We sell barn equipment to pig farms through dealers, and they keep asking for something to clear the pit under the slats. Nobody can get in there while the pigs are above. I want a low tracked robot that pushes manure along the pit floor to the drain, backs up over whatever it left without dragging it along, and parks itself on its charger. About 300 a year. The build cost has to stay under €8,000, or the dealers can't sell it.

The pits give 400 mm of height under the beams and 750 mm between piers, and our service hatch takes 1.1 m of length. Keep it under 150 kg for the hatch hoist. It should clear at least 500 mm a pass at about 16 m/min, take a 25 kg heap and push with 450 N. Floors have 5 mm hollows, and it will rub along the walls. Plan on a 25.6 V system, 300 W on average and three hours a charge. It sits in slurry and gets hosed down, so IP68. The route is marked by magnets in the floor. The dock gives 29.2 V at 15 A through two sprung brushes on the centreline, plus at 205 mm above the floor and minus at 163 mm, reaching 50 mm out.

It'll get knocked about. Allow 1,000 N on a front corner when it hits a pier, 700 N on a rope when we drag a dead one out backwards, 1,200 N at one lifting point, and 200 N on anything that sticks up. The farmer wants live video over Wi-Fi. In the workshop we need a stop button, and a way to cut the battery without opening it up.

The designer's answer:

I start with the forces. Without ballast the robot would weigh 120 kg, or 1,177 N, so pushing 450 N would need a friction of 450/1,177 = 0.38 under the tracks. In slurry I expect 0.4 to 0.6, so grip is the limit and the drive must not be. Two bars of 304 stainless steel, 10 kg together, are therefore welded to the belly in the nose, where they don't disturb the marker sensor. They bring the robot to 1,275 N and the friction it needs down to 450/1,275 = 0.35. The track's pitch line has a radius of 17 × 40/2π = 108 mm on the sprocket. Pushing therefore takes 225 × 0.108 = 24 N m a side. Turning on the spot at a friction of 0.6 takes about 0.6 × 1,275 × 0.58/4/0.51 = 218 N a track, or 24 N m.

**Two drives between two walls**

The tracks are 100 mm wide and 510 mm apart, centre to centre. That leaves 360 mm inside the hull, 180 mm a side. A motor in line with its sprocket would be the simple layout, but the 110 mm motor leaves only 70 mm for a 100:1 reducer, coupling and wiring. It would also need a brake. A size 50 worm reducer turns the motor lengthwise and holds the robot at rest. It wastes power: 0.8 N m × 100 × 0.56 = 45 N m. That still covers both cases, and a stock reducer without a brake suits the €8,000. At 24 rpm the track runs 24 × 0.68 = 16.3 m/min.

The reducer rides on the shaft alone. A torque arm holds it 100 mm out through a rubber bush, with 900 N at the 90 N m peak, so welding errors in the hull put no bend into the shaft. The shaft is stainless 420, hardened and ground where the seals run. On the 21 mm core under the keyway, 90 N m gives 16 × 90,000/(π × 21³) = 49 MPa. The sprocket overhangs its two 6206 bearings. With 1,950 N of track tension and 832 N of peak pull, the outer one carries 2,782 × 61/33 = 5.1 kN, against a static rating of about 11 kN.

**Tracks that clear themselves**

Each track is NBR, pressed and cured round a steel cord ply, with 46 pitches of 40 mm. Sprocket, idler and road wheel are HDPE, machined from rod, because 600 of each a year does not pay for thick mouldings. Steel hubs hold the bearings of the plain wheels and pass the torque to the sprockets. Six sleeves drive each sprocket, at 90/0.033/6 = 455 N each, or 1.6 MPa on the plastic.

Packed manure between track and wheel would overload a rigid tensioner. So the M12 screw pushes the idler's slide through disc springs that start at 850 N and give 6 mm, which frees 12 mm of track at under 2 kN. Run back 35 mm, the idler gives 70 mm of slack. Lifting the 15 mm horns over it takes π × 15 = 47 mm. Idlers and road wheels share stub axle, hub, bearings and cap. At 1,950 N the stub's 32 mm root sees 1,950 × 41/3,217 = 25 MPa.

**A blade that nobody can reach**

A fixed blade would drag the heap back. A powered one needs an actuator, a seal and a cable across a moving joint, in a place where nobody can repair them. I let the blade float on two hinges 160 mm above the floor. At rest it leans 8° and stands on its rubber strip. Manure pushes it upright, where the heels of its arms bear on the nose. In reverse it trails up to 28° and then falls back.

Upright, the strips reach 6.2 mm below floor level, so they fold back on a flat floor and still touch in a 5 mm hollow. Slots let them down 8 mm as they wear. Wings angled forward widen the swept path to about 600 mm, and acetal rollers at their tips meet the wall 13 mm before the tracks do.

The pier blow is the hard case. 1,000 N at a wing tip, 304 mm off centre, acts on arms only 90 mm apart. The near arm pushes with 3.9 kN and the far one pulls with 2.9 kN. A 6 by 30 mm rib stiffens the plate and wings, at an estimated 135 MPa. Two ribs across the inside of the nose pass the load to the side plates.

**Keeping slurry out**

The hull is stainless 304, laser-cut, folded and welded: 4 mm belly and nose deck, 6 mm side plates. A casting or moulding would need tooling that 300 a year must pay back. 304 also lets the marker sensor read the floor magnets through the belly. Of the running gear, only the two drive shafts pass through the hull, each behind two lip seals with an O-ring round its housing. The other wheels and the tensioners sit outside the closed wall. Eighteen screws pull the lid on to nitrile sponge, and steel rings stop the squeeze at 3 mm.

**Power, leads and service**

Three hours at 300 W is 900 Wh. Two 25.6 V, 20 Ah iron-phosphate packs hold 1,024 Wh, charge at the dock's 29.2 V and lie flat on the floor. An aluminium tray above them carries the drivers, fuses, contactor, controller and radio. The contact bars sit on an insulating pad, and the plus bar has a diode and a fuse behind it. The isolator sits under the tow handle, where it works with the lid on, and the stop button on the nose cuts the contactor's coil. Two foam-lined bars grip the leads that run to the tail and the lid. No cable crosses a moving joint.

Pads, rails and bosses go on the loose side plates first, so the drive pads can be bored and faced before the hull is welded. The ballast goes on the belly while that is still open, and the lifting eyes' backing plates go in before the hatch rim. The eyes are then welded to them from outside, through slots in the nose deck. Bearing housings follow, then the gearmotors through the hatch, wheels, tracks, packs and the wired tray. The packs are plugged in last and pulled first, so every stud is dead while someone works on it. Lid and blade finish the build.

**Check against the brief**

- Height: met, 334 mm over the status light, against 400.
- Width: met, 637 mm over the rollers, against 750.
- Length: met, 941 mm at rest and about 985 mm with the blade trailing, against 1,100.
- Mass: 130 kg estimated with ballast, to be weighed.
- Swept width and speed: met with the blade upright, about 600 mm against 500, and 16.3 m/min against 16. If a thin film leaves the blade leaning, the wing strips' tips stay about 10 mm off the floor and only the 358 mm middle strip wipes it fully, which is too narrow; to be tested. If that happens, the wing strips must be cut deeper toward their tips.
- 25 kg heap: at 1 kg/l it is a wedge about 0.44 m long between the wings; to be tested.
- 450 N push: the drive gives 832 N at its rating. At a friction of 0.4 the tracks grip with 0.4 × 130 × 9.81 = 510 N; without the ballast it would be 471 N, with almost no margin. To be tested.
- 5 mm hollows: to be tested. New strips reach down 6.2 mm when the blade is upright, but may bridge a narrow hollow; worn strips must be let down.
- Backing over a heap and following walls: to be tested. At 28° the middle strip hangs 160 + 33 × sin 28° − 166 × cos 28° = 29 mm above the floor, so a higher heap meets its rubber. If the rubber drags it along instead of folding, the arms' toes must be cut back to let the blade swing higher.
- 25.6 V and three hours at 300 W: missed for heat, though met by the charge, 3.4 hours with new packs. Ageing eats that margin, so the packs must be changed once they hold less than 900/1,024 = 88%. A gearmotor that loses 95 W warms by up to 95 × 1,200/3,700 = 31 K in 20 minutes. About 0.1 m² of casing at 10 W/m²K sheds 95 W only at 95 K above the hull's air. From 25 °C the motor would reach 90 °C, where its current is cut back, after 3,700 × ln(95/30) = 4,270 s, about 70 minutes, and sooner as that air warms. So each gearmotor needs a flexible heat path to an aluminium plate on the hull wall, because 304 alone spreads heat poorly. The path's cross-section, the plate's area and the hull's own temperature with 190 W inside are still to be worked out, and three hours without a rest is to be proven in a dry pit.
- IP68: to be tested. The drive seals are the parts that will wear.
- Dock: met for position. The contacts sit at 205 and 163 mm, 28 mm in from the rearmost point, and the brushes reach 50 mm. Steering on to the brushes is to be tested.
- Floor magnets, video and Wi-Fi: provided for; range under the slats to be tested.
- 1,000 N on a corner: to be tested. The nose wall behind the hinges is the weak spot, and it depends on those two ribs.
- 700 N drag: pulled at its middle, the 12 mm handle sees at most 700 × 124/4/170 = 128 MPa; the 4 mm sheet behind it is to be tested. With locked tracks the drag can reach 0.6 × 130 × 9.81 = 765 N, or 140 MPa in the handle, so the sheet must be tested at that.
- 1,200 N lift: 1,200 × 23/2,048 = 13 MPa at the eye's foot. The robot itself hangs 1,275 N on it, tipped, so that about half the pull bends the eye sideways. Eye and sheet must hold four times that, 5,100 N, at this slant without breaking. The 2,600 N sideways then give 2,600 × 32/768 = 108 MPa in the 12 mm eye, where 6 mm would see 433 MPa. With half of that moment on each side of the foot, the 4 mm sheet alone would see 2,600 × 32/2/139 = 300 MPa on top of the straight pull. So the foot passes through a slot in the sheet and is welded to an 8 mm plate behind it, which is welded to sheet, side plate and rim. An outward pull presses this plate against the sheet, and even if the side plate alone held it against the sideways pull, it would see 2,600 × 32/555 = 150 MPa from that. Still to be tested at 5,100 N.
- 200 N on top: pressed at its front end, the hood's two side beams see 200 × 136/(2 × 267) = 51 MPa; a push from the side, the lid under it, the fin, the antennas and the status light are to be tested.
- Stop button and isolator: met, both work with the lid closed.
- €8,000: not costed; the parts and labour must be priced at 300 a year before release. The folded hull, stock worm reducers and shared wheel fittings serve it.

The model that follows does not yet have the heat paths. They hold up its release, and so do the costing and the lifting eye's test at 5,100 N.

design.py (build123d, millimetres) builds the pieces and their assembly, and ends with product, the parts list, where each made piece names the folder of its shop programs. Its other words: bodies: what moves as one, the first standing still; joins: how the copies of a body hold; joints: a tree, each at 0 in the pose drawn; stops: copies that meet at the end of a range; couples: gears, screws, belts and cables; followers: pushed along until they touch; rolls: how it runs on the floor; springs: their two ends; cables: drawn only; order: each copy with the way it comes from, and how far; show: about six seconds of the product at work; along: threaded on before the wire is fixed; limbs: a latch, tab or flap that bends as part of its piece; carries: the load of its use; yearly: how many are made in a year; spec: the ratings, loads, sizes and flows of such a product; drives: what moves each axis; tools: tool points with their payload. Part 1 of 3:

FILE: design.py
"""Tracked under-slat manure pusher: x forward to the blade, y to the left, z up."""
import math

from build123d import *


# ---- Running gear
PITCH, TEETH, LINKS = 40, 17, 46
AXLE_X = (LINKS - TEETH) * PITCH / 4
WHEEL_D, BELT_T, TREAD_H = 206, 9, 8
AXLE_Z = WHEEL_D / 2 + BELT_T + TREAD_H
TRACK_W, TRACK_Y = 100, 255
TREAD_GAP, TREAD_ROOT = 16, 11
DRIVE_LUG_R, DRIVE_LUG_W = 9, 36
HORN_H, HORN_W, HORN_TIP = 15, 14, 10
CORD_R, CORD_T, CORD_W = TEETH * PITCH / (2 * math.pi), 1.5, 90
CORD_BUTTON, CORD_BUTTON_Z = 6, 15
ROAD_D, ROAD_X = 146, -15
ROAD_Z = BELT_T + TREAD_H + ROAD_D / 2
WHEEL_IN, WHEEL_OUT = 214, 300
WHEEL_W = WHEEL_OUT - WHEEL_IN
GROOVE_AT, GROOVE_DEPTH = TRACK_Y - WHEEL_IN, HORN_H + 2
WHEEL_GROOVE_W, SPROCKET_GROOVE_W = DRIVE_LUG_W + 2, HORN_W + 2
GAP_R, TOOTH_TIP_R = DRIVE_LUG_R + 1, 3

# ---- Hull
SHEET, SHEET_R, WALL_T = 4, 5, 6
WALL_Y = 186
INSIDE_Y = WALL_Y - WALL_T
TAIL_X, HEEL_X, STEP_X, NOSE_X = -374, -356, 246, 377
BELLY_Z, CREASE_Z, DECK_Z, WALL_Z = 52, 125, 183, 240
FLOOR_Z = BELLY_Z + SHEET
BELLY_PATH = [(TAIL_X, WALL_Z), (TAIL_X, CREASE_Z), (HEEL_X, BELLY_Z), (NOSE_X, BELLY_Z), (NOSE_X, DECK_Z - SHEET)]
DECK_PATH = [(NOSE_X, DECK_Z), (STEP_X, DECK_Z), (STEP_X, WALL_Z)]
NOSE_RIB_Z, NOSE_RIB_DEPTH = (98, 150), 30  # behind the blade's heels and its lugs
BALLAST, BALLAST_X = (80, 320, 25), (235, 325)  # 5 kg each; their ends stay clear of the hull's seams and let a leak run to the probe
EYE_Y, EYE_Z, EYE_D, EYE_HOLE, EYE_OUT = 150, 213, 32, 18, 19
EYE_T, EYE_BACKING_T = 12, 8  # the robot hangs tipped, so the rope also pulls sideways
EYE_SEAM = 4  # gap round the eye's foot in the step; the weld fills it and joins eye, backing and sheet
HANDLE_D, HANDLE_W, HANDLE_OUT, HANDLE_R, HANDLE_DOWN = 12, 124, 36, 24, 16
TAIL_SLOPE = math.degrees(math.atan2(HEEL_X - TAIL_X, CREASE_Z - BELLY_Z))
CLEAR = {3: 3.4, 4: 4.5, 5: 5.5, 6: 6.6, 8: 9, 10: 11}  # ISO 273 medium
COARSE = {3: 0.5, 4: 0.7, 5: 0.8, 6: 1, 8: 1.25, 10: 1.5, 12: 1.75}
EDGE_BREAK = 0.3  # chamfer on the open edges of plates that are too long to tumble
SHORT_RUN_ON = 1.6  # pitches that the drill goes past a bottoming tap

# ---- Lid and what stands on it
LID_X, LID_L, LID_W, LID_T = (TAIL_X + STEP_X) / 2, 628, 380, 3
RIM_T, RIM_THREAD, HATCH_L, HATCH_W = 12, 7.5, 558, 302  # the lid screws' holes are blind
FOAM_T, FOAM_SET = 4.5, 3  # closed-cell nitrile sponge, and what every seal and pad is squeezed to
LIMITER_D, LID_HOLE = 10, 7
RIM_Z = WALL_Z + RIM_T
LID_Z = RIM_Z + FOAM_SET
TOP_Z = LID_Z + LID_T
LID_SCREWS = [(125 * k, y) for y in (165, -165) for k in range(-2, 3)] + [(x, 90 * (k - 1.5)) for x in (293, -293) for k in range(4)]
FIN_FROM, FIN_KNEE, FIN_TO, FIN_H, FIN_FOOT_W = -350, -235, 24, 57, 40
FIN_STUDS = [(x, y) for x in (-338, -104, 12) for y in (12, -12)]
FIN_WINDOWS, FIN_WINDOW_H = [(-244, -132), (-76, 2)], 34
HOOD_X, HOOD_L, HOOD_W, HOOD_H, HOOD_T, HOOD_R = 28, 170, 110, 64, 4, 5
HOOD_LEG, HOOD_BEAM, HOOD_FOOT, HOOD_HEEL = 34, 20, 25, 24
HOOD_STUDS = [(x, y) for x in (14, 50) for y in (71, -71)]
HOOD_PATH = [(-HOOD_W / 2 - HOOD_FOOT, 0), (HOOD_T - HOOD_W / 2, 0), (HOOD_T - HOOD_W / 2, HOOD_H - HOOD_T),
             (HOOD_W / 2 - HOOD_T, HOOD_H - HOOD_T), (HOOD_W / 2 - HOOD_T, 0), (HOOD_W / 2 + HOOD_FOOT, 0)]
DOME_X, DOME_Y, DOME_D, DOME_H, DOME_STUD = -172, 80, 95, 32, 16
CAMERA_X, CAMERA_L, CAMERA_W, CAMERA_H = 65, 100, 72, 44
CASE_SCREW_AT, CASE_THREAD = (43, 33), 10
CAMERA_SCREWS = [(x, y) for x in (15, 80) for y in (25, -25)]
LAMP_X, LAMP_SCREW_Y, LAMP = 186, 18, (20, 56, 14)
BEACON_Y, BEACON_D, BEACON_H, BEACON_STUD = 36, 20, 12, 8
PORT_X, GLAND_Y, VENT_Y = 43, -14, 22

# ---- Fittings in the walls
STOP_AT, STOP_D, STOP_PITCH, STOP_STROKE = (325, -140), 22, 1, 4  # the deck is tapped M22 x 1, so the button goes in from above and has no nut
RATING_AT, RATING = (320, 125), (50, 60, 1)
# The ranger's 1 degree beam passes 16 over the lip of the resting blade. The lip rises into it only while the robot backs; a reading of 160 after that reports a jammed blade.
RANGER_Z, RANGER_D, RANGER_OUT, RANGER_IN = 216, 30, 32, 24
CONTACT_Z, CONTACT_L, CONTACT_H, CONTACT_T, CONTACT_STUD_Y, CONTACT_STUD_L = (205, 163), 110, 18, 6, 40, 25
SLEEVE_D, SLEEVE_FLANGE, CREEPAGE = 10, 3, 12
ISOLATOR_DOWN, ISOLATOR_D, ISOLATOR_IN, ISOLATOR_BEZEL, ISOLATOR_STUD_Y = 42, 30, 32, 5, 7  # under the tow handle, which guards it

# ---- Drive, measured outward from the middle of the robot
PAD_D, PAD_T, SPIGOT_D, HOUSING_PCD, WALL_HOLE = 122, 12, 75, 100, 86  # the wall's hole leaves a ledge for the inner seam, which shuts off the screw holes
PAD_LEAD = 1
FLANGE_Y, FLANGE_T = WALL_Y + PAD_T, 10
DRIVE_BEARING, DRIVE_SEAL, DRIVE_CLIP = (30, 62, 16), (30, 47, 7), (62, 65, 2)  # 6206, DIN 3760, DIN 472
BEARING_Y, SEAL_Y = (186, 219), (237, 244)
HOUSING_OUT = [(SPIGOT_D - 0.06, FLANGE_Y, 1), (118, FLANGE_Y + FLANGE_T, 0.5), (80, 254, 1)]
HOUSING_IN = [(DRIVE_BEARING[1] + 0.02, BEARING_Y[1] + DRIVE_BEARING[2], 1), (54, 236.5, 0), (DRIVE_SEAL[1] - 0.08, SEAL_Y[1] + DRIVE_SEAL[2], 0.5), (33, 254, 0.3)]
RING_SPACER_L = BEARING_Y[1] - BEARING_Y[0] - DRIVE_BEARING[2] - 0.1  # short of the collar, so the balls aren't pinched
RING_SPACER_OUT, RING_SPACER_IN = [(DRIVE_BEARING[1] - 0.2, RING_SPACER_L, 0.3)], [(55, RING_SPACER_L, 0.3)]
HOUSING_RING = (70.2, 190, 4.15)  # root, start and width of the groove for an O-ring 70 x 3
HOUSING_CLIP = (DRIVE_CLIP[1], BEARING_Y[0] - 2.15, 2.15)
SEAT_D, SHAFT_Y, HUB_Y, HUB_END, HUB_T = 25, 65, 256, 288, 12
LAND_D = DRIVE_SEAL[0] - 0.1  # within the seals' h11, and under the bearings' bore, so that they pass over it freely
SHAFT_OUT = [(SEAT_D - 0.02, 163.3, 1), (LAND_D, BEARING_Y[0], 1), (DRIVE_BEARING[0] + 0.015, BEARING_Y[0] + DRIVE_BEARING[2], 0), (36, BEARING_Y[1], 0.5),
             (DRIVE_BEARING[0] + 0.015, BEARING_Y[1] + DRIVE_BEARING[2], 0), (LAND_D, HUB_Y, 1), (SEAT_D - 0.02, HUB_END - 0.5, 1)]
SHAFT_CLIP, SHAFT_GROOVE = (23.9, 30, 1.2), (23.9, 69.5, 1.3)  # DIN 471 for a 25 shaft, and the root, start and width of its groove
KEY_W, KEY_H, KEY_DEPTH, KEYWAY_TO = 8, 7, 4, 15.8  # DIN 6885 for a 25 shaft
HUB_KEY, REDUCER_KEY = (272, 28), (117, 70)  # middle and length
END_THREAD = 20
HUB_OUT, HUB_IN, HUB_PCD = [(90, HUB_Y + HUB_T, 0.5), (44.95, HUB_END, 1)], [(SEAT_D, HUB_END, 0.5)], 66
SPROCKET_IN = [(126, 6, 1), (92, HUB_Y + HUB_T - WHEEL_IN, 1), (45, WHEEL_W, 0.5)]
COUNTERBORE_D, COUNTERBORE_DEPTH = 18, 12
BOLT_SLEEVE_D = 14  # the screws clamp steel sleeves, which drive the sprocket by bearing: 1.6 MPa at 90 N m
CAP_D, CAP_T, CAP_PCD, CAP_THREAD = 90, 2, 74, 11
# Each reducer rides on its shaft alone. Its bracket is a torque arm, whose rubber bush slides on one boss: 900 N at 90 N m.
BRACKET_Y, BRACKET_T, BRACKET_R, TORQUE_ARM, BRACKET_EYE_R = 160, 8, 54, 100, 26
TORQUE_BUSH, TORQUE_FLANGE = (16, 32, 14), (38, 3)
BOSS_FROM, BOSS_SPIGOT = 155, 12
BOSS_OUT = [(TORQUE_BUSH[0], 173, 1), (24, INSIDE_Y, 0), (BOSS_SPIGOT, WALL_Y, 0.5)]
REDUCER_HALF, REDUCER_PILOT, REDUCER_PCD, WORM_RISE, MOTOR_FACE = 43, 70, 85, 50, 80  # size 050 worm reducer
REDUCER_Y, RATIO = BRACKET_Y - REDUCER_HALF, 100
MOTOR_SQUARE, MOTOR_L, MOTOR_PCD, MOTOR_BOX = 80, 110, 90, 42  # 80 mm brushless frame
MOTOR_SOCKETS = {"phases": (88, 9), "hall": (88, -10)}

# ---- Stub axles and tensioners, measured outward from the middle of the robot
STUB_Y, STUB_T, STUB_PILOT, STUB_SQUARE = 206, 8, 20, 36
WHEEL_BEARING, WHEEL_SEAL, WHEEL_CLIP = (25, 47, 12), (32, 42, 7), (47, 49.5, 1.75)  # 6005, DIN 3760, DIN 472
WHEEL_BEARING_Y, WHEEL_SEAL_Y = (236, 268), 226
STUB_END = WHEEL_BEARING_Y[1] + WHEEL_BEARING[2]
STUB_FROM = STUB_Y - 6
STUB_OUT = [(STUB_PILOT - 0.04, STUB_Y, 1), (70, STUB_Y + STUB_T, 0.5), (WHEEL_SEAL[0], WHEEL_BEARING_Y[0], 0.8), (WHEEL_BEARING[0] - 0.01, STUB_END - 0.5, 1)]
# Bearings, seal and cap sit in a steel hub; the plastic wheel is pressed on it and screwed to its flange.
WHEEL_HUB_Y, WHEEL_HUB_END, WHEEL_HUB_D, WHEEL_FLANGE_D, WHEEL_FLANGE_T = 224, 296.8, 56, 80, 5
WHEEL_SCREW_PCD, WHEEL_SCREW_HEAD, WHEEL_THREAD = 68, 9, 17
WHEEL_HUB_OUT = [(WHEEL_FLANGE_D, WHEEL_HUB_Y + WHEEL_FLANGE_T, 0.3), (WHEEL_HUB_D, WHEEL_HUB_END, 1)]
WHEEL_HUB_IN = [(35, WHEEL_SEAL_Y, 0), (WHEEL_SEAL[1] - 0.08, WHEEL_BEARING_Y[0], 0.5), (WHEEL_BEARING[1] - 0.02, WHEEL_HUB_END, 0.8)]
WHEEL_BORE = [(WHEEL_FLANGE_D + 2, WHEEL_HUB_Y + WHEEL_FLANGE_T - WHEEL_IN, 1), (WHEEL_HUB_D - 0.09, WHEEL_W - 3, 1), (WHEEL_BEARING[1] + 0.6, WHEEL_W, 0)]
WHEEL_CLIP_GROOVE = (WHEEL_CLIP[1], STUB_END, 1.85)
SPACER_L = WHEEL_BEARING_Y[1] - WHEEL_BEARING_Y[0] - WHEEL_BEARING[2]
SPACER_OUT, SPACER_IN = [(30, SPACER_L, 0.3)], [(25.2, SPACER_L, 0.3)]
END_WASHER_D, END_WASHER_T = 32, 4
# The cap is pressed into the loose hub, which stands on its flange, so no press force passes the balls.
# It shuts the axle washer in and centres it; the axle screw's head passes the grease plug's hole.
AXLE_SCREW, AXLE_THREAD, AXLE_WASHER_HOLE, WASHER_PLAY = 8, 18, 8.4, 0.6
SMALL_CAP_Y = STUB_END + WHEEL_CLIP[2]
SMALL_CAP_L, PLUG_D, PLUG_L = WHEEL_OUT - SMALL_CAP_Y, 16, 6
SMALL_CAP_OUT = [(WHEEL_BEARING[1] + 0.04, SMALL_CAP_L, 0.8)]
SMALL_CAP_IN = [(END_WASHER_D + 2 * WASHER_PLAY, SMALL_CAP_L - PLUG_L, 0.5), (PLUG_D, SMALL_CAP_L, 0)]
SMALL_CAP_RING = (44, 11, 2.65)  # groove for an O-ring 44 x 2
AXLE_PAD, PAD_THREAD = (76, 62, STUB_Y - WALL_Y), 14
SLIDE_FROM, SLIDE_TO, SLIDE_W, SLIDE_NECK, SLIDE_PLAY = -50, 60, 72, 56, 0.3  # twice as long as the track lies outboard of the screw, so it does not cock
SLIDE_L, SLIDE_X = SLIDE_TO - SLIDE_FROM, (SLIDE_FROM + SLIDE_TO) / 2
RAIL_T, KEEPER_T, RAIL_W, RAIL_FROM, RAIL_TO, RAIL_GATE = 10, 6, 110, -99, 78, 26
SLIDE_H, TONGUE_T = STUB_Y - WALL_Y - SLIDE_PLAY, RAIL_T - 2 * SLIDE_PLAY
SLACKEN, TIGHTEN = 35, 5  # 70 of slack, where lifting the horns over the idler takes 47
KEEPER_SCREWS = [(x, y) for x in (-70, -10, 50) for y in (45, -45)]
BLOCK, BLOCK_L, BLOCK_X, TENSION_SCREW_L = 25, 16, 154, 70
# The screw pushes the slide through a plunger and a stack of disc springs: 850 N as pinned, 1950 N after RECOIL, which lets 12 more of track round a stone or packed manure.
DISC, DISCS, STACK_FREE, STACK_L, RECOIL = (11.2, 22.5, 1.25), 24, 42, 38, 6  # DIN 2093 A 22.5
SPRING_SEAT, NOTCH_W, NOTCH_R, STEM_HOLE, STEM_IN, PLUNGER_HEAD = -36, 36, 6.5, 11, 16, 6
STEM_L, STEM_Z = STACK_L + STEM_IN, BLOCK / 2 - SLIDE_PLAY
PLUNGER_OUT = [(20, 0, 0.5), (STEM_HOLE - 0.2, STEM_L, 0.5)]
STEM_PIN, STEM_PIN_L, STEM_PIN_IN, STEM_PIN_Y = 3, 16, 9, 4.5  # two dowels beside the stem's neck keep the stack loaded; the stub's flange shuts them in
STEM_PINS = [(SPRING_SEAT + STEM_PIN_IN, y) for y in (STEM_PIN_Y, -STEM_PIN_Y)]
NECK_L = STEM_PIN + RECOIL + 1
PLUNGER_NECK = (2 * STEM_PIN_Y - STEM_PIN - 0.2, STACK_L + STEM_PIN_IN + STEM_PIN / 2 - NECK_L, NECK_L)

# ---- Blade, measured upright
HINGE_X, HINGE_Z, BLADE_LEAN = 400, 160, 8
BLADE_DOWN, BLADE_UP = 0, 28  # upright, the arms' heels carry the push into the nose
BLADE_X, BLADE_W, BLADE_LOW, LIP_Z, LIP_L, LIP_W, LIP_ANGLE = 433, 380, 20, 152, 48, 500, 38
LIP_WAY = (math.sin(math.radians(LIP_ANGLE)), math.cos(math.radians(LIP_ANGLE)))
BLADE_PATH = [(BLADE_X, BLADE_LOW), (BLADE_X, LIP_Z), (BLADE_X + LIP_L * LIP_WAY[0], LIP_Z + LIP_L * LIP_WAY[1])]
LIP_PLANE = Plane((BLADE_X, 0, LIP_Z), (0, 1, 0), (LIP_WAY[1], 0, -LIP_WAY[0]))
LIP_SIDE = [(BLADE_W / 2, 8), (LIP_W / 2, LIP_L - 4), (LIP_W / 2, LIP_L)]
LIP_OUTLINE = LIP_SIDE + [(-y, up) for y, up in LIP_SIDE[::-1]]
WING_Y, WING_L, WING_T, WING_ANGLE, WING_STEP, WING_TOP = 182, 138, 6, 28, 88, 167
WING_EYE_AT, WING_EYE_D = (85, 92), 8
SEAT_ALONG, SEAT_W, SEAT_L, SEAT_T, SEAT_Z, SEAT_HOLES = 126, 20, 34, 8, (WING_TOP + 1, 58), (12, 33)
STRIP_T, STRIP_H, STRIP_BOLT_Z, CLAMP_T, CLAMP_H = 6, 48, 33, 3, 30
STRIP_DROP, STRIP_SLOT, STRIP_FOLD = 6.2, 8, 43  # the leaning blade stands on its strip; pushed upright, the rubber folds back on the floor and wipes it
STRIP_ROOT = STRIP_BOLT_Z - CLAMP_H / 2
BLADE_RIB_Z, BLADE_RIB_T, BLADE_RIB_DEPTH, BLADE_RIB_END, BLADE_RIB_TIP = 44, 6, 30, 104, 8
STRIP_L, STRIP_BOLTS = 2 * WING_Y - WING_T, [100 * (k - 1.5) for k in range(4)]
WING_STRIP_L, WING_STRIP_BOLTS = WING_L - 4, [-36, 36]
ARM_Y, ARM_T, LUG_T, INNER_LUG_T, LUG_R, PIN_D = 45, 12, 6, 10, 17, 16
BUSH_D, BUSH_FLANGE, INNER_PLAY, OUTER_PLAY = 22, 2, 1, 2  # the play takes up the welding of hull and blade
BUSH_L = ARM_T + BUSH_FLANGE
BUSH_OUT, BUSH_IN = [(BUSH_D + 0.09, ARM_T, 0.5), (30, BUSH_L, 0.3)], [(PIN_D + 0.3, BUSH_L, 0.5)]
FORK_W, FORK_Y = OUTER_PLAY + BUSH_L + INNER_PLAY + LUG_T + INNER_LUG_T, ARM_Y + ARM_T / 2 + OUTER_PLAY + LUG_T
PIN_L, PIN_HEAD, PIN_THREAD = 25, (24, 11), 18  # ISO 7379 shoulder screw 16; its nut draws the shoulder against the inner lug, and the arm swings free
INNER_EYE, OUTER_EYE = 12.2, PIN_D + 0.5
ROLLER_D, ROLLER_T, ROLLER_EDGE, ROLLER_PLAY = 50, 13, 3, 0.2
JOURNAL_D, JOURNAL_L, JOURNAL_HEAD, JOURNAL_THREAD = 10, 10, (16, 7), 13  # ISO 7379 shoulder screw
ROLLER_IN = [(JOURNAL_D + 0.1, JOURNAL_L - 2 * ROLLER_PLAY, 0.3), (JOURNAL_HEAD[0] + 1, ROLLER_T, 0.3)]

# ---- Battery bay and electrics
BAY_X, RIB_X, RIB_FLANGE, RIB_TOP, RIB_SCREW_X = 65, 115.5, 33, 151, 137
RIB_PATH = [(RIB_FLANGE, RIB_TOP - FLOOR_Z), (0, RIB_TOP - FLOOR_Z), (0, 0)]
PACK, PACK_Y, PACK_GAP = (225, 154, 71), 78.5, 3
PACK_OUTLET, PACK_OUTLET_Z, PACK_LEADS = (44, 14, 3), 52, {"plus": 12, "minus": 0, "bus": -12}
PACK_HANDLE, PACK_HANDLE_Y = (130, 20, 14), 48  # two webbing handles
THIN, THIN_R, CRADLE_L, CRADLE_H, PACK_PAD_T = 2, 2, 200, 36, 5
STRAP_W = 48
FOAM_W, LINER_T = 20, 2.5  # the liners leave the packs 0.5 of play a side; only the straps' foam presses them
CRADLE_Y = PACK_Y + PACK[1] / 2 + PACK_GAP + THIN
CRADLE_PATH = [(-CRADLE_Y, CRADLE_H), (-CRADLE_Y, 0), (CRADLE_Y, 0), (CRADLE_Y, CRADLE_H)]
PACK_Z = FLOOR_Z + THIN + PACK_PAD_T
STRAP_Z = PACK_Z + PACK[2] + FOAM_SET
STRAP_DIP, STRAP_X, STRAP_END = RIB_TOP - STRAP_Z, RIB_X - 4, RIB_X + RIB_FLANGE
STRAP_PATH = [(-STRAP_END, STRAP_DIP), (-STRAP_X, STRAP_DIP), (-STRAP_X, 0), (STRAP_X, 0), (STRAP_X, STRAP_DIP), (STRAP_END, STRAP_DIP)]
TRAY, TRAY_T, TRAY_SCREW_Y, BAY_HOLE = 296, 6, 135, 4.8  # ISO 273 coarse for M4
TRAY_Z = RIB_TOP + TRAY_T
DRIVER_AT, DRIVER_H = [(-1, 74), (-1, -74)], 33
DRIVER_FEET = [(x, y) for x in (-25, 25) for y in (-66, 66)]
DRIVER_SOCKETS = {"phases": (-26, 25), "hall": (-26, -25), "supply": (26, 25), "bus": (26, -25)}
FUSE_AT, FUSE_FEET, FUSE_STUDS = (153, 126), [(-32, 0), (32, 0)], [(15, 0), (-15, 0)]
CONTROL_FUSE_AT, CONTROL_FUSE_FEET, CONTROL_FUSE_STUDS = (78, 126), [(-26, 0), (26, 0)], [(-13, 0), (13, 0)]
CONTACTOR_AT, CONTACTOR_FEET, CONTACTOR_STUDS, CONTACTOR_COIL = (75, 33), [(0, -28), (0, 28)], [(-11, 5), (11, 5)], (0, -11)
BUS_AT, BUS_FEET, BUS_STUDS = (156, 26), [(-48, 0), (48, 0)], [(14 * (k - 2.5), 0) for k in range(6)]
DIODE_AT, DIODE_FEET, DIODE_STUDS = (140, 62), [(-24, 0), (24, 0)], [(-10, 0), (10, 0)]
CHARGE_FUSE_AT = (140, 94)
INLET_AT, INLET_FEET, INLET_STUDS, INLET_SOCKETS = (129, -7), [(-25, 0), (25, 0)], [(10, 10), (-10, 10)], [(-11, -10), (11, -10)]
RADIO_AT, RADIO_FEET, RADIO_PORTS = (184, -18), [(0, -25), (0, 25)], [(12, 10), (12, -10)]
RADIO_SOCKETS = {"serial": (-12, -9), "video": (-12, 9)}
BLOCK_H, CONTACTOR_H, RADIO_H, STUD_H, FOOT_T = 18, 48, 22, 12, 3
TRAY_UNITS = [*[(at, DRIVER_FEET) for at in DRIVER_AT], (FUSE_AT, FUSE_FEET), (CONTROL_FUSE_AT, CONTROL_FUSE_FEET), (CONTACTOR_AT, CONTACTOR_FEET),
              (BUS_AT, BUS_FEET), (DIODE_AT, DIODE_FEET), (CHARGE_FUSE_AT, CONTROL_FUSE_FEET), (INLET_AT, INLET_FEET), (RADIO_AT, RADIO_FEET)]
UNIT_SCREWS = [(x + u, y + v) for (x, y), feet in TRAY_UNITS for u, v in feet]
BOARD_AT, BOARD, STANDOFF_L, STANDOFF_D = (100, -85), (100, 110, 1.6), 12, 4.2
BOARD_Z = RIB_TOP + STANDOFF_L
BOARD_HOLES = [(x, y) for x in (-45, 45) for y in (-50, 0, 50)]
HEADERS = {"supply": (-26, 47), "coil": (-6, 47), "ranger": (22, 47), "radio": (42, 34), "left pack": (42, 16), "right pack": (42, -16), "stop": (42, -34),
           "left driver": (-42, 34), "right driver": (-42, 16), "marker": (-42, -16), "leak": (-42, -34)}
# Headers differ in series or pole count wherever their pins differ, so swapped leads either do not fit or do no harm.
HEADER_SERIES = {**dict.fromkeys(HEADERS, "XH"), "supply": "VH", "stop": "Micro-Fit", "radio": "PH", "leak": "PH"}
HEADER_PITCH = {"XH": 2.5, "VH": 3.96, "PH": 2, "Micro-Fit": 3}
BAR_X, BAR_Y, BAR_T, POST_L, BAR_GAP = -58, 114, 3, 40, 8  # two foam-lined bars grip every lead that leaves the tray for the tail or the lid
BAR_Z, BAR_POSTS = TRAY_Z + POST_L, [(BAR_X, BAR_Y), (BAR_X, -BAR_Y)]
GRIP_Z = BAR_Z + BAR_T + BAR_GAP / 2
PROBE_AT, PROBE = (-130, -45), (36, 22, 12)
MARKER_X, MARKER = -205, (28, 140, 20)  # reads the magnets along the route and before the dock through the non-magnetic belly
POWER_PLUG, SIGNAL_PLUG = (16, 8, 18, 8), (12, 6, 14, 6)  # wide, thick, long, depth in its socket
PLUG_GRIP = 0.04


# ---------------------------------------------------------------- sketches that several pieces share
def steps(start, rows, bore=False):
    """Corners (diameter, z) of a turned surface from rows of diameter, end and chamfer."""
    points, way = [], -1 if bore else 1
    for k, (d, end, chamfer) in enumerate(rows):
        before, after = (j in (-1, len(rows)) or way * (d - rows[j][0]) > 0 for j in (k - 1, k + 1))
        points += [(d - 2 * way * chamfer, start), (d, start + chamfer)] if chamfer and before else [(d, start)]
        points += [(d, end - chamfer), (d - 2 * way * chamfer, end)] if chamfer and after else [(d, end)]
        start = end
    return points


def half_section(start, outside, inside=None):
    bore = steps(start, inside, True) if inside else [(0, start), (0, outside[-1][1])]
    with BuildSketch(Plane.XZ) as section:
        Polygon(*[(d / 2, z) for d, z in steps(start, outside) + bore[::-1]], align=None)
    return section.sketch


def groove_section(d1, d2, start, width):
    with BuildSketch(Plane.XZ) as section:
        with Locations(((d1 + d2) / 4, start + width / 2)):
            Rectangle(abs(d2 - d1) / 2, width)
    return section.sketch


def nearest(vertices, point):
    return min(vertices, key=lambda v: math.dist((v.X, v.Y), point))


def folded_section(plane, path, thickness, radius):
    """Section of a bent sheet whose metal lies to the left of path."""
    ways = [(Vector(b) - Vector(a)).normalized() for a, b in zip(path, path[1:])]
    pairs = list(zip([ways[0], *ways], [*ways, ways[-1]]))
    other = [tuple(Vector(p) + Vector(-(a + b).Y, (a + b).X) * (thickness / (1 + a.dot(b))))[:2] for p, (a, b) in zip(path, pairs)]
    with BuildSketch(plane) as section:
        Polygon(*path, *other[::-1], align=None)
        for p, q, (a, b) in list(zip(path, other, pairs))[1:-1]:
            outer, inner = (p, q) if a.cross(b).Z > 0 else (q, p)
            fillet(nearest(section.vertices(), inner), radius)
            fillet(nearest(section.vertices(), outer), radius + thickness)
    return section.sketch


def plug_section(plane, size):
    """A plug's outline; two cut corners key it."""
    w, t = size[0] / 2, size[1] / 2
    with BuildSketch(plane) as section:
        Polygon((-w, -t), (w, -t), (w, t - 2), (w - 2, t), (2 - w, t), (-w, t - 2), align=None)
    return section.sketch


def hexagon(across, z=0):
    with BuildSketch(Plane.XY.offset(z)) as section:
        RegularPolygon(across / 2, 6, major_radius=False)
    return section.sketch


def circle_of(pcd, count, first=0):
    return [(pcd / 2 * math.cos(a), pcd / 2 * math.sin(a)) for a in (math.radians(first + 360 * k / count) for k in range(count))]


def turned_by(point, angle):
    c, s = math.cos(math.radians(angle)), math.sin(math.radians(angle))
    return point[0] * c - point[1] * s, point[0] * s + point[1] * c


def top_socket(x, y, z):
    return Plane((x, y, z), (0, 1, 0), (0, 0, 1))


def end_socket(x, y, z, way=1):
    return Plane((x, y, z), (0, 1, 0), (way, 0, 0))


UP = (Align.CENTER, Align.CENTER, Align.MIN)
DOWN = (Align.CENTER, Align.CENTER, Align.MAX)
STUB_HOLES = [(x * STUB_SQUARE / 2, y * STUB_SQUARE / 2) for x in (-1, 1) for y in (-1, 1)]
HOUSING_HOLES, HUB_HOLES, CAP_HOLES = circle_of(HOUSING_PCD, 6), circle_of(HUB_PCD, 6), circle_of(CAP_PCD, 3, 30)
REDUCER_HOLES, MOTOR_HOLES = circle_of(REDUCER_PCD, 4, 45), circle_of(MOTOR_PCD, 4, 45)
WHEEL_HOLES = circle_of(WHEEL_SCREW_PCD, 4)


# ---------------------------------------------------------------- hull
def make_belly():
    with BuildPart() as part:
        extrude(folded_section(Plane.XZ, BELLY_PATH, SHEET, SHEET_R), INSIDE_Y, both=True)
        with BuildSketch(Plane.YZ.offset(TAIL_X)):
            with Locations(*[(y, z) for z in CONTACT_Z for y in (CONTACT_STUD_Y, -CONTACT_STUD_Y)]):
                Circle(SLEEVE_D / 2 + 0.15)
        extrude(amount=SHEET, mode=Mode.SUBTRACT)
        with Locations(ISOLATOR):
            Hole(ISOLATOR_D / 2 + 0.25, SHEET + 1)
    return part.part


def make_nose_deck():
    with BuildPart() as part:
        extrude(folded_section(Plane.XZ, DECK_PATH, SHEET, SHEET_R), INSIDE_Y, both=True)
        with Locations((*STOP_AT, DECK_Z)):
            Hole(STOP_D / 2, SHEET)
        with Locations(Plane.YZ.offset(STEP_X) * Pos(0, RANGER_Z)):
            Hole(RANGER_D / 2 + 0.25, SHEET)
        with BuildSketch(Plane.YZ.offset(STEP_X)):
            with Locations((EYE_Y, EYE_Z), (-EYE_Y, EYE_Z)):
                Rectangle(EYE_T + 2 * EYE_SEAM, EYE_D + 2 * EYE_SEAM)
        extrude(amount=-SHEET, mode=Mode.SUBTRACT)
    return part.part


def make_side_plate():
    with BuildPart() as part:
        with BuildSketch() as outline:
            Polygon(*BELLY_PATH[:-1], *DECK_PATH, align=None)
            for corner in BELLY_PATH[1:-1]:
                fillet(nearest(outline.vertices(), corner), SHEET_R + SHEET)
            fillet(nearest(outline.vertices(), DECK_PATH[1]), SHEET_R)
            with Locations((-AXLE_X, AXLE_Z)):
                Circle(WALL_HOLE / 2, mode=Mode.SUBTRACT)
            with Locations((TORQUE_ARM - AXLE_X, AXLE_Z)):
                Circle(BOSS_SPIGOT / 2 + 0.1, mode=Mode.SUBTRACT)  # locates the boss, whose seam closes it
        extrude(amount=WALL_T)
    return part.part


def make_rim():
    with BuildPart() as part:
        with BuildSketch():
            RectangleRounded(LID_L, LID_W, 4)
            RectangleRounded(HATCH_L, HATCH_W, 8, mode=Mode.SUBTRACT)
        extrude(amount=RIM_T)
        with Locations(*LID_SCREWS):
            add(blind_hole(6, RIM_T, RIM_THREAD), mode=Mode.SUBTRACT)
    return part.part


RIB_HOLES = [(RIB_SCREW_X - RIB_X, s * y) for y in (PACK_Y, TRAY_SCREW_Y) for s in (1, -1)]


def make_cross_rib():
    with BuildPart() as part:
        extrude(folded_section(Plane.XZ, RIB_PATH, SHEET, SHEET_R), INSIDE_Y, both=True)
        with BuildSketch(Plane.YZ):
            with Locations((INSIDE_Y, 0), (-INSIDE_Y, 0)):
                Circle(14)  # pass the hull's seam, and let a leak run to the probe
        extrude(amount=SHEET, mode=Mode.SUBTRACT)
        with Locations(*[(x, y, RIB_TOP - FLOOR_Z) for x, y in RIB_HOLES]):
            Hole(4 / 2, SHEET)  # M4
    return part.part


def make_nose_rib():
    with BuildPart() as part:
        with BuildSketch():
            Rectangle(NOSE_RIB_DEPTH, 2 * INSIDE_Y, align=(Align.MAX, Align.CENTER))
            with Locations((0, INSIDE_Y), (0, -INSIDE_Y)):
                Circle(8, mode=Mode.SUBTRACT)  # pass the hull's seam
        extrude(amount=WALL_T)
    return part.part


def make_ballast_bar():
    with BuildPart() as part:
        Box(*BALLAST, align=UP)
    return part.part


def make_drive_pad():
    with BuildPart() as part:
        revolve(half_section(0, [(PAD_D, PAD_T, 0)], [(SPIGOT_D, PAD_T, 0)]), Axis.Z)
        chamfer(part.faces().sort_by(Axis.Z)[-1].edges().sort_by(SortBy.RADIUS)[0], PAD_LEAD)
        with Locations(*HOUSING_HOLES):
            Hole(8 / 2)  # M8, closed by the wall behind
    return part.part


def make_axle_pad():
    with BuildPart() as part:
        with BuildSketch():
            RectangleRounded(*AXLE_PAD[:2], 12)
        extrude(amount=AXLE_PAD[2])
        with Locations((0, 0, AXLE_PAD[2])):
            CounterSinkHole(STUB_PILOT / 2, STUB_PILOT / 2 + 0.5, counter_sink_angle=90)
        with Locations(*STUB_HOLES):
            add(blind_hole(8, AXLE_PAD[2], PAD_THREAD), mode=Mode.SUBTRACT)
    return part.part


def make_bracket_boss():
    with BuildPart() as part:
        revolve(half_section(BOSS_FROM, BOSS_OUT), Axis.Z)
    return part.part


def guide_outline(window, end_play):
    """A frame round the tension slide, with a gate at the rear for the spring."""
    with BuildSketch() as outline:
        with Locations(((RAIL_FROM + RAIL_TO) / 2, 0)):
            RectangleRounded(RAIL_TO - RAIL_FROM, RAIL_W, 8)
        with Locations((SLIDE_X + (TIGHTEN - SLACKEN) / 2, 0)):
            Rectangle(SLIDE_L + SLACKEN + TIGHTEN + 2 * end_play, window, mode=Mode.SUBTRACT)
        with Locations((RAIL_FROM, 0)):
            Rectangle(SLIDE_L, RAIL_GATE, mode=Mode.SUBTRACT)
    return outline.sketch


def make_slide_rail():
    with BuildPart() as part:
        extrude(guide_outline(SLIDE_W + 2 * SLIDE_PLAY, 0), RAIL_T)
        with Locations(*KEEPER_SCREWS):
            Hole(6 / 2)  # M6
    return part.part


def make_slide_keeper():
    with BuildPart() as part:
        extrude(guide_outline(SLIDE_NECK + 1, 1), KEEPER_T)
        with Locations(*KEEPER_SCREWS):
            Hole(CLEAR[6] / 2)
    return part.part


def make_tension_block():
    with BuildPart() as part:
        Box(BLOCK, BLOCK, BLOCK_L, align=UP)
        Hole(12 / 2)  # M12
    return part.part


def lug_outline(out, radius, below, hole):
    """A round-nosed lug whose foot lies out behind its hole."""
    with BuildSketch() as outline:
        with BuildLine():
            nose = CenterArc((0, 0), radius, -60 if below > radius else -90, 150 if below > radius else 180)
            Polyline(nose @ 1, (-out, radius), (-out, -below), nose @ 0)
        make_face()
        Circle(hole / 2, mode=Mode.SUBTRACT)
    return outline.sketch


def hinge_lug(eye, thickness):
    with BuildPart() as part:
        extrude(lug_outline(HINGE_X - NOSE_X, LUG_R, 2 * LUG_R, eye), thickness, dir=(0, 0, 1))
    return part.part


def make_inner_lug():
    return hinge_lug(INNER_EYE, INNER_LUG_T)


def make_outer_lug():
    return hinge_lug(OUTER_EYE, LUG_T)


def make_recovery_eye():
    with BuildPart() as part:
        extrude(lug_outline(EYE_OUT + SHEET, EYE_D / 2, EYE_D / 2, EYE_HOLE), EYE_T, dir=(0, 0, 1))  # its foot stands on the backing
    return part.part


def make_eye_backing():
    """It stands behind the step and reaches the side plate and the rim."""
    with BuildPart() as part:
        Box(EYE_BACKING_T, 2 * (INSIDE_Y - EYE_Y), WALL_Z - DECK_Z - SHEET_R, align=(Align.MAX, Align.CENTER, Align.MIN))
    return part.part


def make_rating_plate():
    with BuildPart() as part:
        with BuildSketch():
            RectangleRounded(*RATING[:2], 2)
        extrude(amount=RATING[2])
    return part.part


def make_tow_handle():
    with BuildPart() as part:
        with BuildLine() as path:
            FilletPolyline((0, -HANDLE_W / 2), (HANDLE_OUT, -HANDLE_W / 2), (HANDLE_OUT, HANDLE_W / 2), (0, HANDLE_W / 2), radius=HANDLE_R)
        with BuildSketch(Plane((0, -HANDLE_W / 2, 0), z_dir=(1, 0, 0))):
            Circle(HANDLE_D / 2)
        sweep(path=path.line)
    return part.part


# ---------------------------------------------------------------- lid
def make_lid():
    with BuildPart() as part:
        with BuildSketch():
            with Locations((LID_X, 0)):
                RectangleRounded(LID_L, LID_W, 4)
                with Locations(*LID_SCREWS):
                    Circle(LID_HOLE / 2, mode=Mode.SUBTRACT)
            with Locations((DOME_X, DOME_Y), (DOME_X, -DOME_Y)):
                Circle(DOME_STUD / 2 + 0.25, mode=Mode.SUBTRACT)
            with Locations((PORT_X, GLAND_Y), (PORT_X, VENT_Y)):
                Circle(12.3 / 2, mode=Mode.SUBTRACT)
            with Locations(*[(CAMERA_X + x, y) for x, y in CAMERA_SCREWS]):
                Circle(CLEAR[4] / 2, mode=Mode.SUBTRACT)
        extrude(amount=LID_T)
    return part.part


def make_lid_gasket():
    with BuildPart() as part:
        with BuildSketch():
            RectangleRounded(LID_L, LID_W, 4)
            RectangleRounded(HATCH_L, HATCH_W, 8, mode=Mode.SUBTRACT)
            with Locations(*LID_SCREWS):
                Circle(LIMITER_D / 2, mode=Mode.SUBTRACT)
        extrude(amount=FOAM_T)
    return part.part


def make_fin_foot():
    with BuildPart() as part:
        with BuildSketch():
            with Locations(((FIN_FROM + FIN_TO) / 2, 0)):
                RectangleRounded(FIN_TO - FIN_FROM, FIN_FOOT_W, 4)
            with Locations(*FIN_STUDS):
                Circle(CLEAR[5] / 2, mode=Mode.SUBTRACT)
        extrude(amount=SHEET)
    return part.part


def make_fin():
    with BuildPart() as part:
        with BuildSketch() as outline:
            Polygon((FIN_FROM, 0), (FIN_TO, 0), (FIN_TO, FIN_H), (FIN_KNEE, FIN_H), (FIN_FROM, 6), align=None)
            fillet(nearest(outline.vertices(), (FIN_KNEE, FIN_H)), 40)
            fillet(nearest(outline.vertices(), (FIN_TO, FIN_H)), 4)
            for start, end in FIN_WINDOWS:
                with Locations(((start + end) / 2, 0)):
                    RectangleRounded(end - start, 2 * FIN_WINDOW_H, 10, mode=Mode.SUBTRACT)
        extrude(amount=SHEET)
    return part.part


def make_hood():
    with BuildPart() as part:
        extrude(folded_section(Plane.YZ, HOOD_PATH, HOOD_T, HOOD_R), HOOD_L, dir=(1, 0, 0))
        with BuildSketch(Plane.XZ):
            with Locations((HOOD_LEG + HOOD_L, 0)):
                RectangleRounded(2 * HOOD_L, 2 * (HOOD_H - HOOD_BEAM), 8)
        extrude(amount=HOOD_W, both=True, mode=Mode.SUBTRACT)
        with Locations(*[(0, s * (HOOD_W + HOOD_FOOT + HOOD_R + 2) / 2) for s in (1, -1)]):
            Box(HOOD_HEEL, HOOD_FOOT - HOOD_R - 2, HOOD_T, align=(Align.MAX, Align.CENTER, Align.MIN))  # the feet run on behind the legs
        with Locations(*[(x - HOOD_X, y, HOOD_T) for x, y in HOOD_STUDS]):
            Hole(CLEAR[5] / 2, HOOD_T)
        with Locations(*[(LAMP_X - HOOD_X, s * LAMP_SCREW_Y, HOOD_H) for s in (1, -1)]):
            Hole(CLEAR[4] / 2, HOOD_T)
        with Locations((LAMP_X - HOOD_X, BEACON_Y, HOOD_H)):
            Hole(BEACON_STUD / 2 + 0.1, HOOD_T)
    return part.part


# ---------------------------------------------------------------- charging contacts
def make_contact_bar():  # its studs are welded on from behind, so no hole leads past the pad
    with BuildPart() as part:
        with BuildSketch():
            RectangleRounded(CONTACT_L, CONTACT_H, 3)
        extrude(amount=CONTACT_T)
    return part.part


def make_contact_pad():  # seals and insulates both bars, with a margin that keeps the wet hull away from them
    half = (CONTACT_Z[0] - CONTACT_Z[1]) / 2
    with BuildPart() as part:
        with BuildSketch():
            RectangleRounded(CONTACT_L + 2 * CREEPAGE, 2 * half + CONTACT_H + 2 * CREEPAGE, 6)
            with GridLocations(2 * CONTACT_STUD_Y, 2 * half, 2, 2):
                Circle(SLEEVE_D / 2 - 0.15, mode=Mode.SUBTRACT)  # grips the sleeve
        extrude(amount=FOAM_T)
    return part.part


# ---------------------------------------------------------------- drive
def make_bearing_housing():
    with BuildPart() as part:
        revolve(half_section(INSIDE_Y, HOUSING_OUT, HOUSING_IN), Axis.Z)
        revolve(groove_section(SPIGOT_D, *HOUSING_RING), Axis.Z, mode=Mode.SUBTRACT)
        revolve(groove_section(DRIVE_CLIP[0] - 1, *HOUSING_CLIP), Axis.Z, mode=Mode.SUBTRACT)
        with Locations(*[(x, y, FLANGE_Y + FLANGE_T) for x, y in HOUSING_HOLES]):
            Hole(CLEAR[8] / 2, FLANGE_T)
    return part.part


def make_ring_spacer():
    with BuildPart() as part:
        revolve(half_section(0, RING_SPACER_OUT, RING_SPACER_IN), Axis.Z)
    return part.part


def make_drive_shaft():
    with BuildPart() as part:
        revolve(half_section(SHAFT_Y, SHAFT_OUT), Axis.Z)
        revolve(groove_section(SEAT_D + 1, *SHAFT_GROOVE), Axis.Z, mode=Mode.SUBTRACT)
        with BuildSketch(Plane((SEAT_D / 2 - KEY_DEPTH, 0, 0), (0, 0, 1), (1, 0, 0))):
            for middle, length in (HUB_KEY, REDUCER_KEY):
                with Locations((middle, 0)):
                    SlotOverall(length, KEY_W)
        extrude(amount=KEY_DEPTH + 1, mode=Mode.SUBTRACT)
        revolve(tapped_section(10, SHAFT_OUT[-1][1], END_THREAD), Axis.Z, mode=Mode.SUBTRACT)
    return part.part


def drill_depth(size, thread, run_on=3):
    return thread + run_on * COARSE[size]


def tapped_section(size, top, thread, run_on=3):
    """A blind tapped hole with the tap drill's run-on, in pitches, and its 140 degree point."""
    core, floor = (size - COARSE[size]) / 2, top - drill_depth(size, thread, run_on)
    with BuildSketch(Plane.XZ) as section:
        Polygon((0, top), (0, floor - core * math.tan(math.radians(20))), (core, floor), (core, top - thread), (size / 2, top - thread), (size / 2, top), align=None)
    return section.sketch


def make_hub():
    with BuildPart() as part:
        revolve(half_section(HUB_Y, HUB_OUT, HUB_IN), Axis.Z)
        with BuildSketch(Plane.XY.offset(HUB_Y)):
            Rectangle(KEYWAY_TO, KEY_W, align=(Align.MIN, Align.CENTER))
        extrude(amount=HUB_END - HUB_Y, mode=Mode.SUBTRACT)
        with Locations(*[(x, y, HUB_Y + HUB_T) for x, y in HUB_HOLES]):
            Hole(8 / 2, HUB_T)  # M8
    return part.part


def sprocket_outline():
    with BuildSketch() as outline:
        Circle(WHEEL_D / 2)
        with PolarLocations(WHEEL_D / 2, TEETH, 90):
            Circle(GAP_R, mode=Mode.SUBTRACT)
        fillet(outline.vertices().filter_by(lambda v: abs(math.hypot(v.X, v.Y) - WHEEL_D / 2) < 0.01), TOOTH_TIP_R)
    return outline.sketch


def make_sprocket():
    with BuildPart() as part:
        extrude(sprocket_outline(), WHEEL_W)
        revolve(half_section(0, [(WHEEL_D + 2, WHEEL_W, 0)], SPROCKET_IN), Axis.Z, mode=Mode.INTERSECT)
        revolve(groove_section(WHEEL_D + 2, WHEEL_D - 2 * GROOVE_DEPTH, GROOVE_AT - SPROCKET_GROOVE_W / 2, SPROCKET_GROOVE_W), Axis.Z, mode=Mode.SUBTRACT)
        with Locations(*[(x, y, WHEEL_W) for x, y in HUB_HOLES]):
            CounterBoreHole(BOLT_SLEEVE_D / 2, COUNTERBORE_D / 2, COUNTERBORE_DEPTH)
        with Locations(*CAP_HOLES):
            add(blind_hole(4, WHEEL_W, CAP_THREAD, 3), mode=Mode.SUBTRACT)
    return part.part


def blind_hole(size, top, thread, run_on=SHORT_RUN_ON):
    with BuildPart() as hole:
        revolve(tapped_section(size, top, thread, run_on), Axis.Z)
    return hole.part


def make_hub_cap():
    with BuildPart() as part:
        with BuildSketch():
            Circle(CAP_D / 2)
            with Locations(*CAP_HOLES):
                Circle(CLEAR[4] / 2, mode=Mode.SUBTRACT)
        extrude(amount=CAP_T)
    return part.part


def make_drive_bracket():
    slant = math.degrees(math.acos((BRACKET_R - BRACKET_EYE_R) / TORQUE_ARM))
    with BuildPart() as part:
        with BuildSketch():
            with BuildLine():
                collar = CenterArc((0, 0), BRACKET_R, slant, 360 - 2 * slant)
                eye = CenterArc((TORQUE_ARM, 0), BRACKET_EYE_R, -slant, 2 * slant)
                Line(collar @ 1, eye @ 0)
                Line(eye @ 1, collar @ 0)
            make_face()
            Circle(REDUCER_PILOT / 2 + 0.15, mode=Mode.SUBTRACT)
            with Locations(*REDUCER_HOLES):
                Circle(CLEAR[8] / 2, mode=Mode.SUBTRACT)
            with Locations((TORQUE_ARM, 0)):
                Circle(TORQUE_BUSH[1] / 2, mode=Mode.SUBTRACT)
        extrude(amount=BRACKET_T)
    return part.part


def thick_washer(hole):
    with BuildPart() as part:
        Cylinder(END_WASHER_D / 2, END_WASHER_T, align=UP)
        Hole(hole / 2)
    return part.part


def make_end_washer():
    return thick_washer(10.2)


# ---------------------------------------------------------------- idlers, road wheels, tracks
def plain_wheel(diameter):
    with BuildPart() as part:
        revolve(half_section(0, [(diameter, WHEEL_W, 2)], WHEEL_BORE), Axis.Z)
        revolve(groove_section(diameter + 2, diameter - 2 * GROOVE_DEPTH, GROOVE_AT - WHEEL_GROOVE_W / 2, WHEEL_GROOVE_W), Axis.Z, mode=Mode.SUBTRACT)
        with Locations(*[Plane((x, y, WHEEL_BORE[0][1]), z_dir=(0, 0, -1)) for x, y in WHEEL_HOLES]):
            add(blind_hole(4, 0, WHEEL_THREAD, 3), mode=Mode.SUBTRACT)
    return part.part


def make_idler():
    return plain_wheel(WHEEL_D)


def make_road_wheel():
    return plain_wheel(ROAD_D)


def make_wheel_hub():
    with BuildPart() as part:
        revolve(half_section(WHEEL_HUB_Y, WHEEL_HUB_OUT, WHEEL_HUB_IN), Axis.Z)
        revolve(groove_section(WHEEL_CLIP[0] - 1, *WHEEL_CLIP_GROOVE), Axis.Z, mode=Mode.SUBTRACT)
        with Locations(*[Plane((x, y, WHEEL_HUB_Y), z_dir=(0, 0, -1)) for x, y in WHEEL_HOLES]):
            CounterSinkHole(CLEAR[4] / 2, WHEEL_SCREW_HEAD / 2, WHEEL_FLANGE_T, 90)
    return part.part


def make_stub_axle():
    with BuildPart() as part:
        revolve(half_section(STUB_FROM, STUB_OUT), Axis.Z)
        revolve(tapped_section(AXLE_SCREW, STUB_OUT[-1][1], AXLE_THREAD), Axis.Z, mode=Mode.SUBTRACT)
        with Locations(*[(x, y, STUB_Y + STUB_T) for x, y in STUB_HOLES]):
            Hole(CLEAR[8] / 2, STUB_T)
    return part.part


def make_axle_washer():
    return thick_washer(AXLE_WASHER_HOLE)


def make_bearing_spacer():
    with BuildPart() as part:
        revolve(half_section(0, SPACER_OUT, SPACER_IN), Axis.Z)
    return part.part


def make_small_cap():
    with BuildPart() as part:
        revolve(half_section(0, SMALL_CAP_OUT, SMALL_CAP_IN), Axis.Z)  # M16 x 1.5 for the grease plug
        revolve(groove_section(WHEEL_BEARING[1] + 1, *SMALL_CAP_RING), Axis.Z, mode=Mode.SUBTRACT)
    return part.part


def make_tension_slide():
    with BuildPart() as part:
        with BuildSketch():
            with Locations((SLIDE_X, 0)):
                RectangleRounded(SLIDE_L, SLIDE_W, 2)
            with Locations((SPRING_SEAT - NOTCH_W / 2, 0)):
                RectangleRounded(NOTCH_W, NOTCH_W, NOTCH_R, mode=Mode.SUBTRACT)
        extrude(amount=SLIDE_H)
        with Locations(*[(SLIDE_X, s * SLIDE_W / 2, TONGUE_T) for s in (1, -1)]):
            Box(SLIDE_L, SLIDE_W - SLIDE_NECK, SLIDE_H, align=UP, mode=Mode.SUBTRACT)
        with Locations(Plane((SPRING_SEAT, 0, STEM_Z), z_dir=(-1, 0, 0))):
            Hole(STEM_HOLE / 2, STEM_IN + RECOIL)  # its floor stops the plunger before the discs lie flat
        with Locations(*[(x, y, SLIDE_H) for x, y in STEM_PINS]):
            Hole(STEM_PIN / 2 + 0.05, STEM_PIN_L)
        with Locations((0, 0, SLIDE_H)):
            CounterSinkHole(STUB_PILOT / 2, STUB_PILOT / 2 + 0.5, counter_sink_angle=90)
        with Locations(*STUB_HOLES):
            Hole(8 / 2)  # M8
    return part.part


def make_spring_plunger():
    with BuildPart() as part:
        revolve(half_section(-PLUNGER_HEAD, PLUNGER_OUT), Axis.Z)
        revolve(groove_section(STEM_HOLE, *PLUNGER_NECK), Axis.Z, mode=Mode.SUBTRACT)
    return part.part

def track_stations(first):
    """One place a pitch along the cord line, with x pointing out of the loop."""
    run, bow = 2 * AXLE_X, TEETH * PITCH / 2
    for k in range(LINKS):
        half, s = divmod((k + first) * PITCH, run + bow)
        yield Rot(0, 0, 180 * half) * Pos(min(s, run) - AXLE_X, 0) * Rot(0, 0, 90 - 180 * max(s - run, 0) / bow)


def make_track_cord():
    """Its cured rubber buttons stand on the mould's core and keep it on the pitch line; they vulcanise into the track, so no hole leads to the cords."""
    with BuildPart() as part:
        with BuildSketch(*[Plane.XY.offset(s * CORD_BUTTON_Z) for s in (1, -1)]):
            with Locations(*[place * Pos(CORD_R, 0) for place in track_stations(0.5)]):
                Rectangle(BELT_T, CORD_BUTTON, align=(Align.MAX, Align.CENTER))
            SlotCenterToCenter(2 * AXLE_X, WHEEL_D, mode=Mode.SUBTRACT)
        extrude(amount=CORD_BUTTON / 2, both=True)
        with BuildSketch():
            SlotCenterToCenter(2 * AXLE_X, 2 * CORD_R + CORD_T)
            SlotCenterToCenter(2 * AXLE_X, 2 * CORD_R - CORD_T, mode=Mode.SUBTRACT)
        extrude(amount=CORD_W / 2, both=True)
    return part.part


def make_track():
    inner = WHEEL_D / 2
    with BuildPart() as part:
        with BuildSketch():
            SlotCenterToCenter(2 * AXLE_X, 2 * AXLE_Z)
            SlotCenterToCenter(2 * AXLE_X, WHEEL_D, mode=Mode.SUBTRACT)
            with Locations(*[place * Pos(inner + BELT_T, 0) for place in track_stations(0.5)]):
                Polygon((0, -TREAD_ROOT / 2), (TREAD_H, -TREAD_GAP / 2), (TREAD_H + 1, 0), (TREAD_H, TREAD_GAP / 2), (0, TREAD_ROOT / 2), align=None, mode=Mode.SUBTRACT)
        extrude(amount=TRACK_W / 2, both=True)
        with BuildSketch():
            with Locations(*[place * Pos(inner, 0) for place in track_stations(0)]):
                Circle(DRIVE_LUG_R)
        extrude(amount=DRIVE_LUG_W / 2, both=True)
        with BuildSketch():
            with Locations(*[place * Pos(inner, 0) for place in track_stations(0)]):
                Polygon((1, -DRIVE_LUG_R - 1), (1, DRIVE_LUG_R + 1), (-HORN_H, HORN_TIP / 2), (-HORN_H, -HORN_TIP / 2), align=None)
        extrude(amount=HORN_W / 2, both=True)
        add(make_track_cord(), mode=Mode.SUBTRACT)
    return part.part


# ---------------------------------------------------------------- blade
def make_blade_plate():
    with BuildPart() as part:
        extrude(folded_section(Plane.XZ, BLADE_PATH, SHEET, SHEET_R), BLADE_W / 2, both=True)
        with BuildSketch(LIP_PLANE):
            Polygon(*LIP_OUTLINE, align=None)
        extrude(amount=-SHEET)  # the lip widens to cover the wings' roots
        with Locations(*[Plane.YZ.offset(BLADE_X) * Pos(y, STRIP_BOLT_Z) for y in STRIP_BOLTS]):
            Hole(CLEAR[6] / 2, SHEET)
    return part.part


WING_HOLES = [(WING_L - WING_STRIP_L / 2 + u, STRIP_BOLT_Z) for u in WING_STRIP_BOLTS]


def make_wing():
    peak = ((BLADE_PATH[-1][0] - BLADE_X) / math.sin(math.radians(WING_ANGLE)), BLADE_PATH[-1][1])
    with BuildPart() as part:
        with BuildSketch() as outline:
            Polygon((0, BLADE_LOW), (WING_L, BLADE_LOW), (WING_L, WING_TOP), (WING_STEP, WING_TOP), peak, (1, LIP_Z + 0.3), (0, LIP_Z - 3), align=None)
            fillet(outline.vertices().group_by(Axis.X)[-1], 3)
        extrude(amount=WING_T / 2, both=True)
        with Locations(*WING_HOLES):
            Hole(CLEAR[6] / 2)
        with Locations(WING_EYE_AT):
            Hole(WING_EYE_D / 2)
    return part.part


def make_blade_rib():
    """It runs behind the plate, under the arms and out along both wings."""
    back, edge = BLADE_X - SHEET, BLADE_W / 2 + 0.3
    on_wing = [Vector(BLADE_X, WING_Y) + Vector(turned_by(at, 90 - WING_ANGLE))
               for at in (((edge - WING_Y) / math.cos(math.radians(WING_ANGLE)), 0), (BLADE_RIB_END, 0), (BLADE_RIB_END, BLADE_RIB_TIP))]
    left = [(back, edge), *[(p.X, p.Y) for p in on_wing], (back - BLADE_RIB_DEPTH, WING_Y)]
    with BuildPart() as part:
        with BuildSketch() as outline:
            Polygon(*left, *[(x, -y) for x, y in left[::-1]], align=None)
            fillet(outline.vertices().group_by(Axis.X)[0], 30)
        extrude(amount=BLADE_RIB_T, dir=(0, 0, 1))
    return part.part


def make_roller_seat():
    """It points straight back from the wing; the roller fits either hole on the upper seat, or the outer hole on the lower seat."""
    slant = SEAT_W / 2 * math.tan(math.radians(WING_ANGLE))
    with BuildPart() as part:
        with BuildSketch():
            with BuildLine():
                Polyline((SEAT_L, SEAT_W / 2), (slant, SEAT_W / 2), (-slant, -SEAT_W / 2), (SEAT_L, -SEAT_W / 2))
                CenterArc((SEAT_L, 0), SEAT_W / 2, -90, 180)
            make_face()
        extrude(amount=SEAT_T / 2, both=True)
        with Locations(*[(x, 0) for x in SEAT_HOLES]):
            Hole(8 / 2)  # M8
    return part.part


def make_blade_arm():
    """Its toe lies on the nose when the blade is up, its heel when the blade is down."""
    nose, back = NOSE_X - HINGE_X, BLADE_X - SHEET - HINGE_X
    toe = [turned_by((nose, z), -BLADE_UP) for z in (18, 8)]
    heel = [turned_by((nose, z), -BLADE_DOWN) for z in (-45, -75)]
    with BuildPart() as part:
        with BuildSketch():
            Polygon((back, -110), (back, LIP_Z - HINGE_Z), (back - 8, toe[0][1]), *toe, (nose + 4, -10), *heel, (back - 12, -110), align=None)
            Circle(BUSH_D / 2, mode=Mode.SUBTRACT)
        extrude(amount=ARM_T / 2, both=True)
    return part.part


def strip(length, bolts):
    with BuildPart() as part:
        with BuildSketch():
            with Locations((0, (STRIP_H - STRIP_DROP) / 2)):
                RectangleRounded(length, STRIP_H + STRIP_DROP, 1)
            with Locations(*[(x, STRIP_BOLT_Z + STRIP_SLOT / 2) for x in bolts]):
                SlotCenterToCenter(STRIP_SLOT, CLEAR[6], rotation=90, mode=Mode.SUBTRACT)  # lets it down as it wears
        extrude(amount=STRIP_T / 2, both=True)
    return part.part


def clamp_bar(length, bolts):
    with BuildPart() as part:
        with BuildSketch():
            RectangleRounded(length - 4, CLAMP_H, 2)
            with Locations(*[(x, 0) for x in bolts]):
                Circle(CLEAR[6] / 2, mode=Mode.SUBTRACT)
        extrude(amount=CLAMP_T / 2, both=True)
    return part.part


def make_scraper_strip():
    return strip(STRIP_L, STRIP_BOLTS)


def make_wing_strip():
    return strip(WING_STRIP_L, WING_STRIP_BOLTS)


def make_clamp_bar():
    return clamp_bar(STRIP_L, STRIP_BOLTS)


def make_wing_clamp_bar():
    return clamp_bar(WING_STRIP_L, WING_STRIP_BOLTS)


def make_hinge_bush():
    with BuildPart() as part:
        revolve(half_section(0, BUSH_OUT, BUSH_IN), Axis.Z)
    return part.part
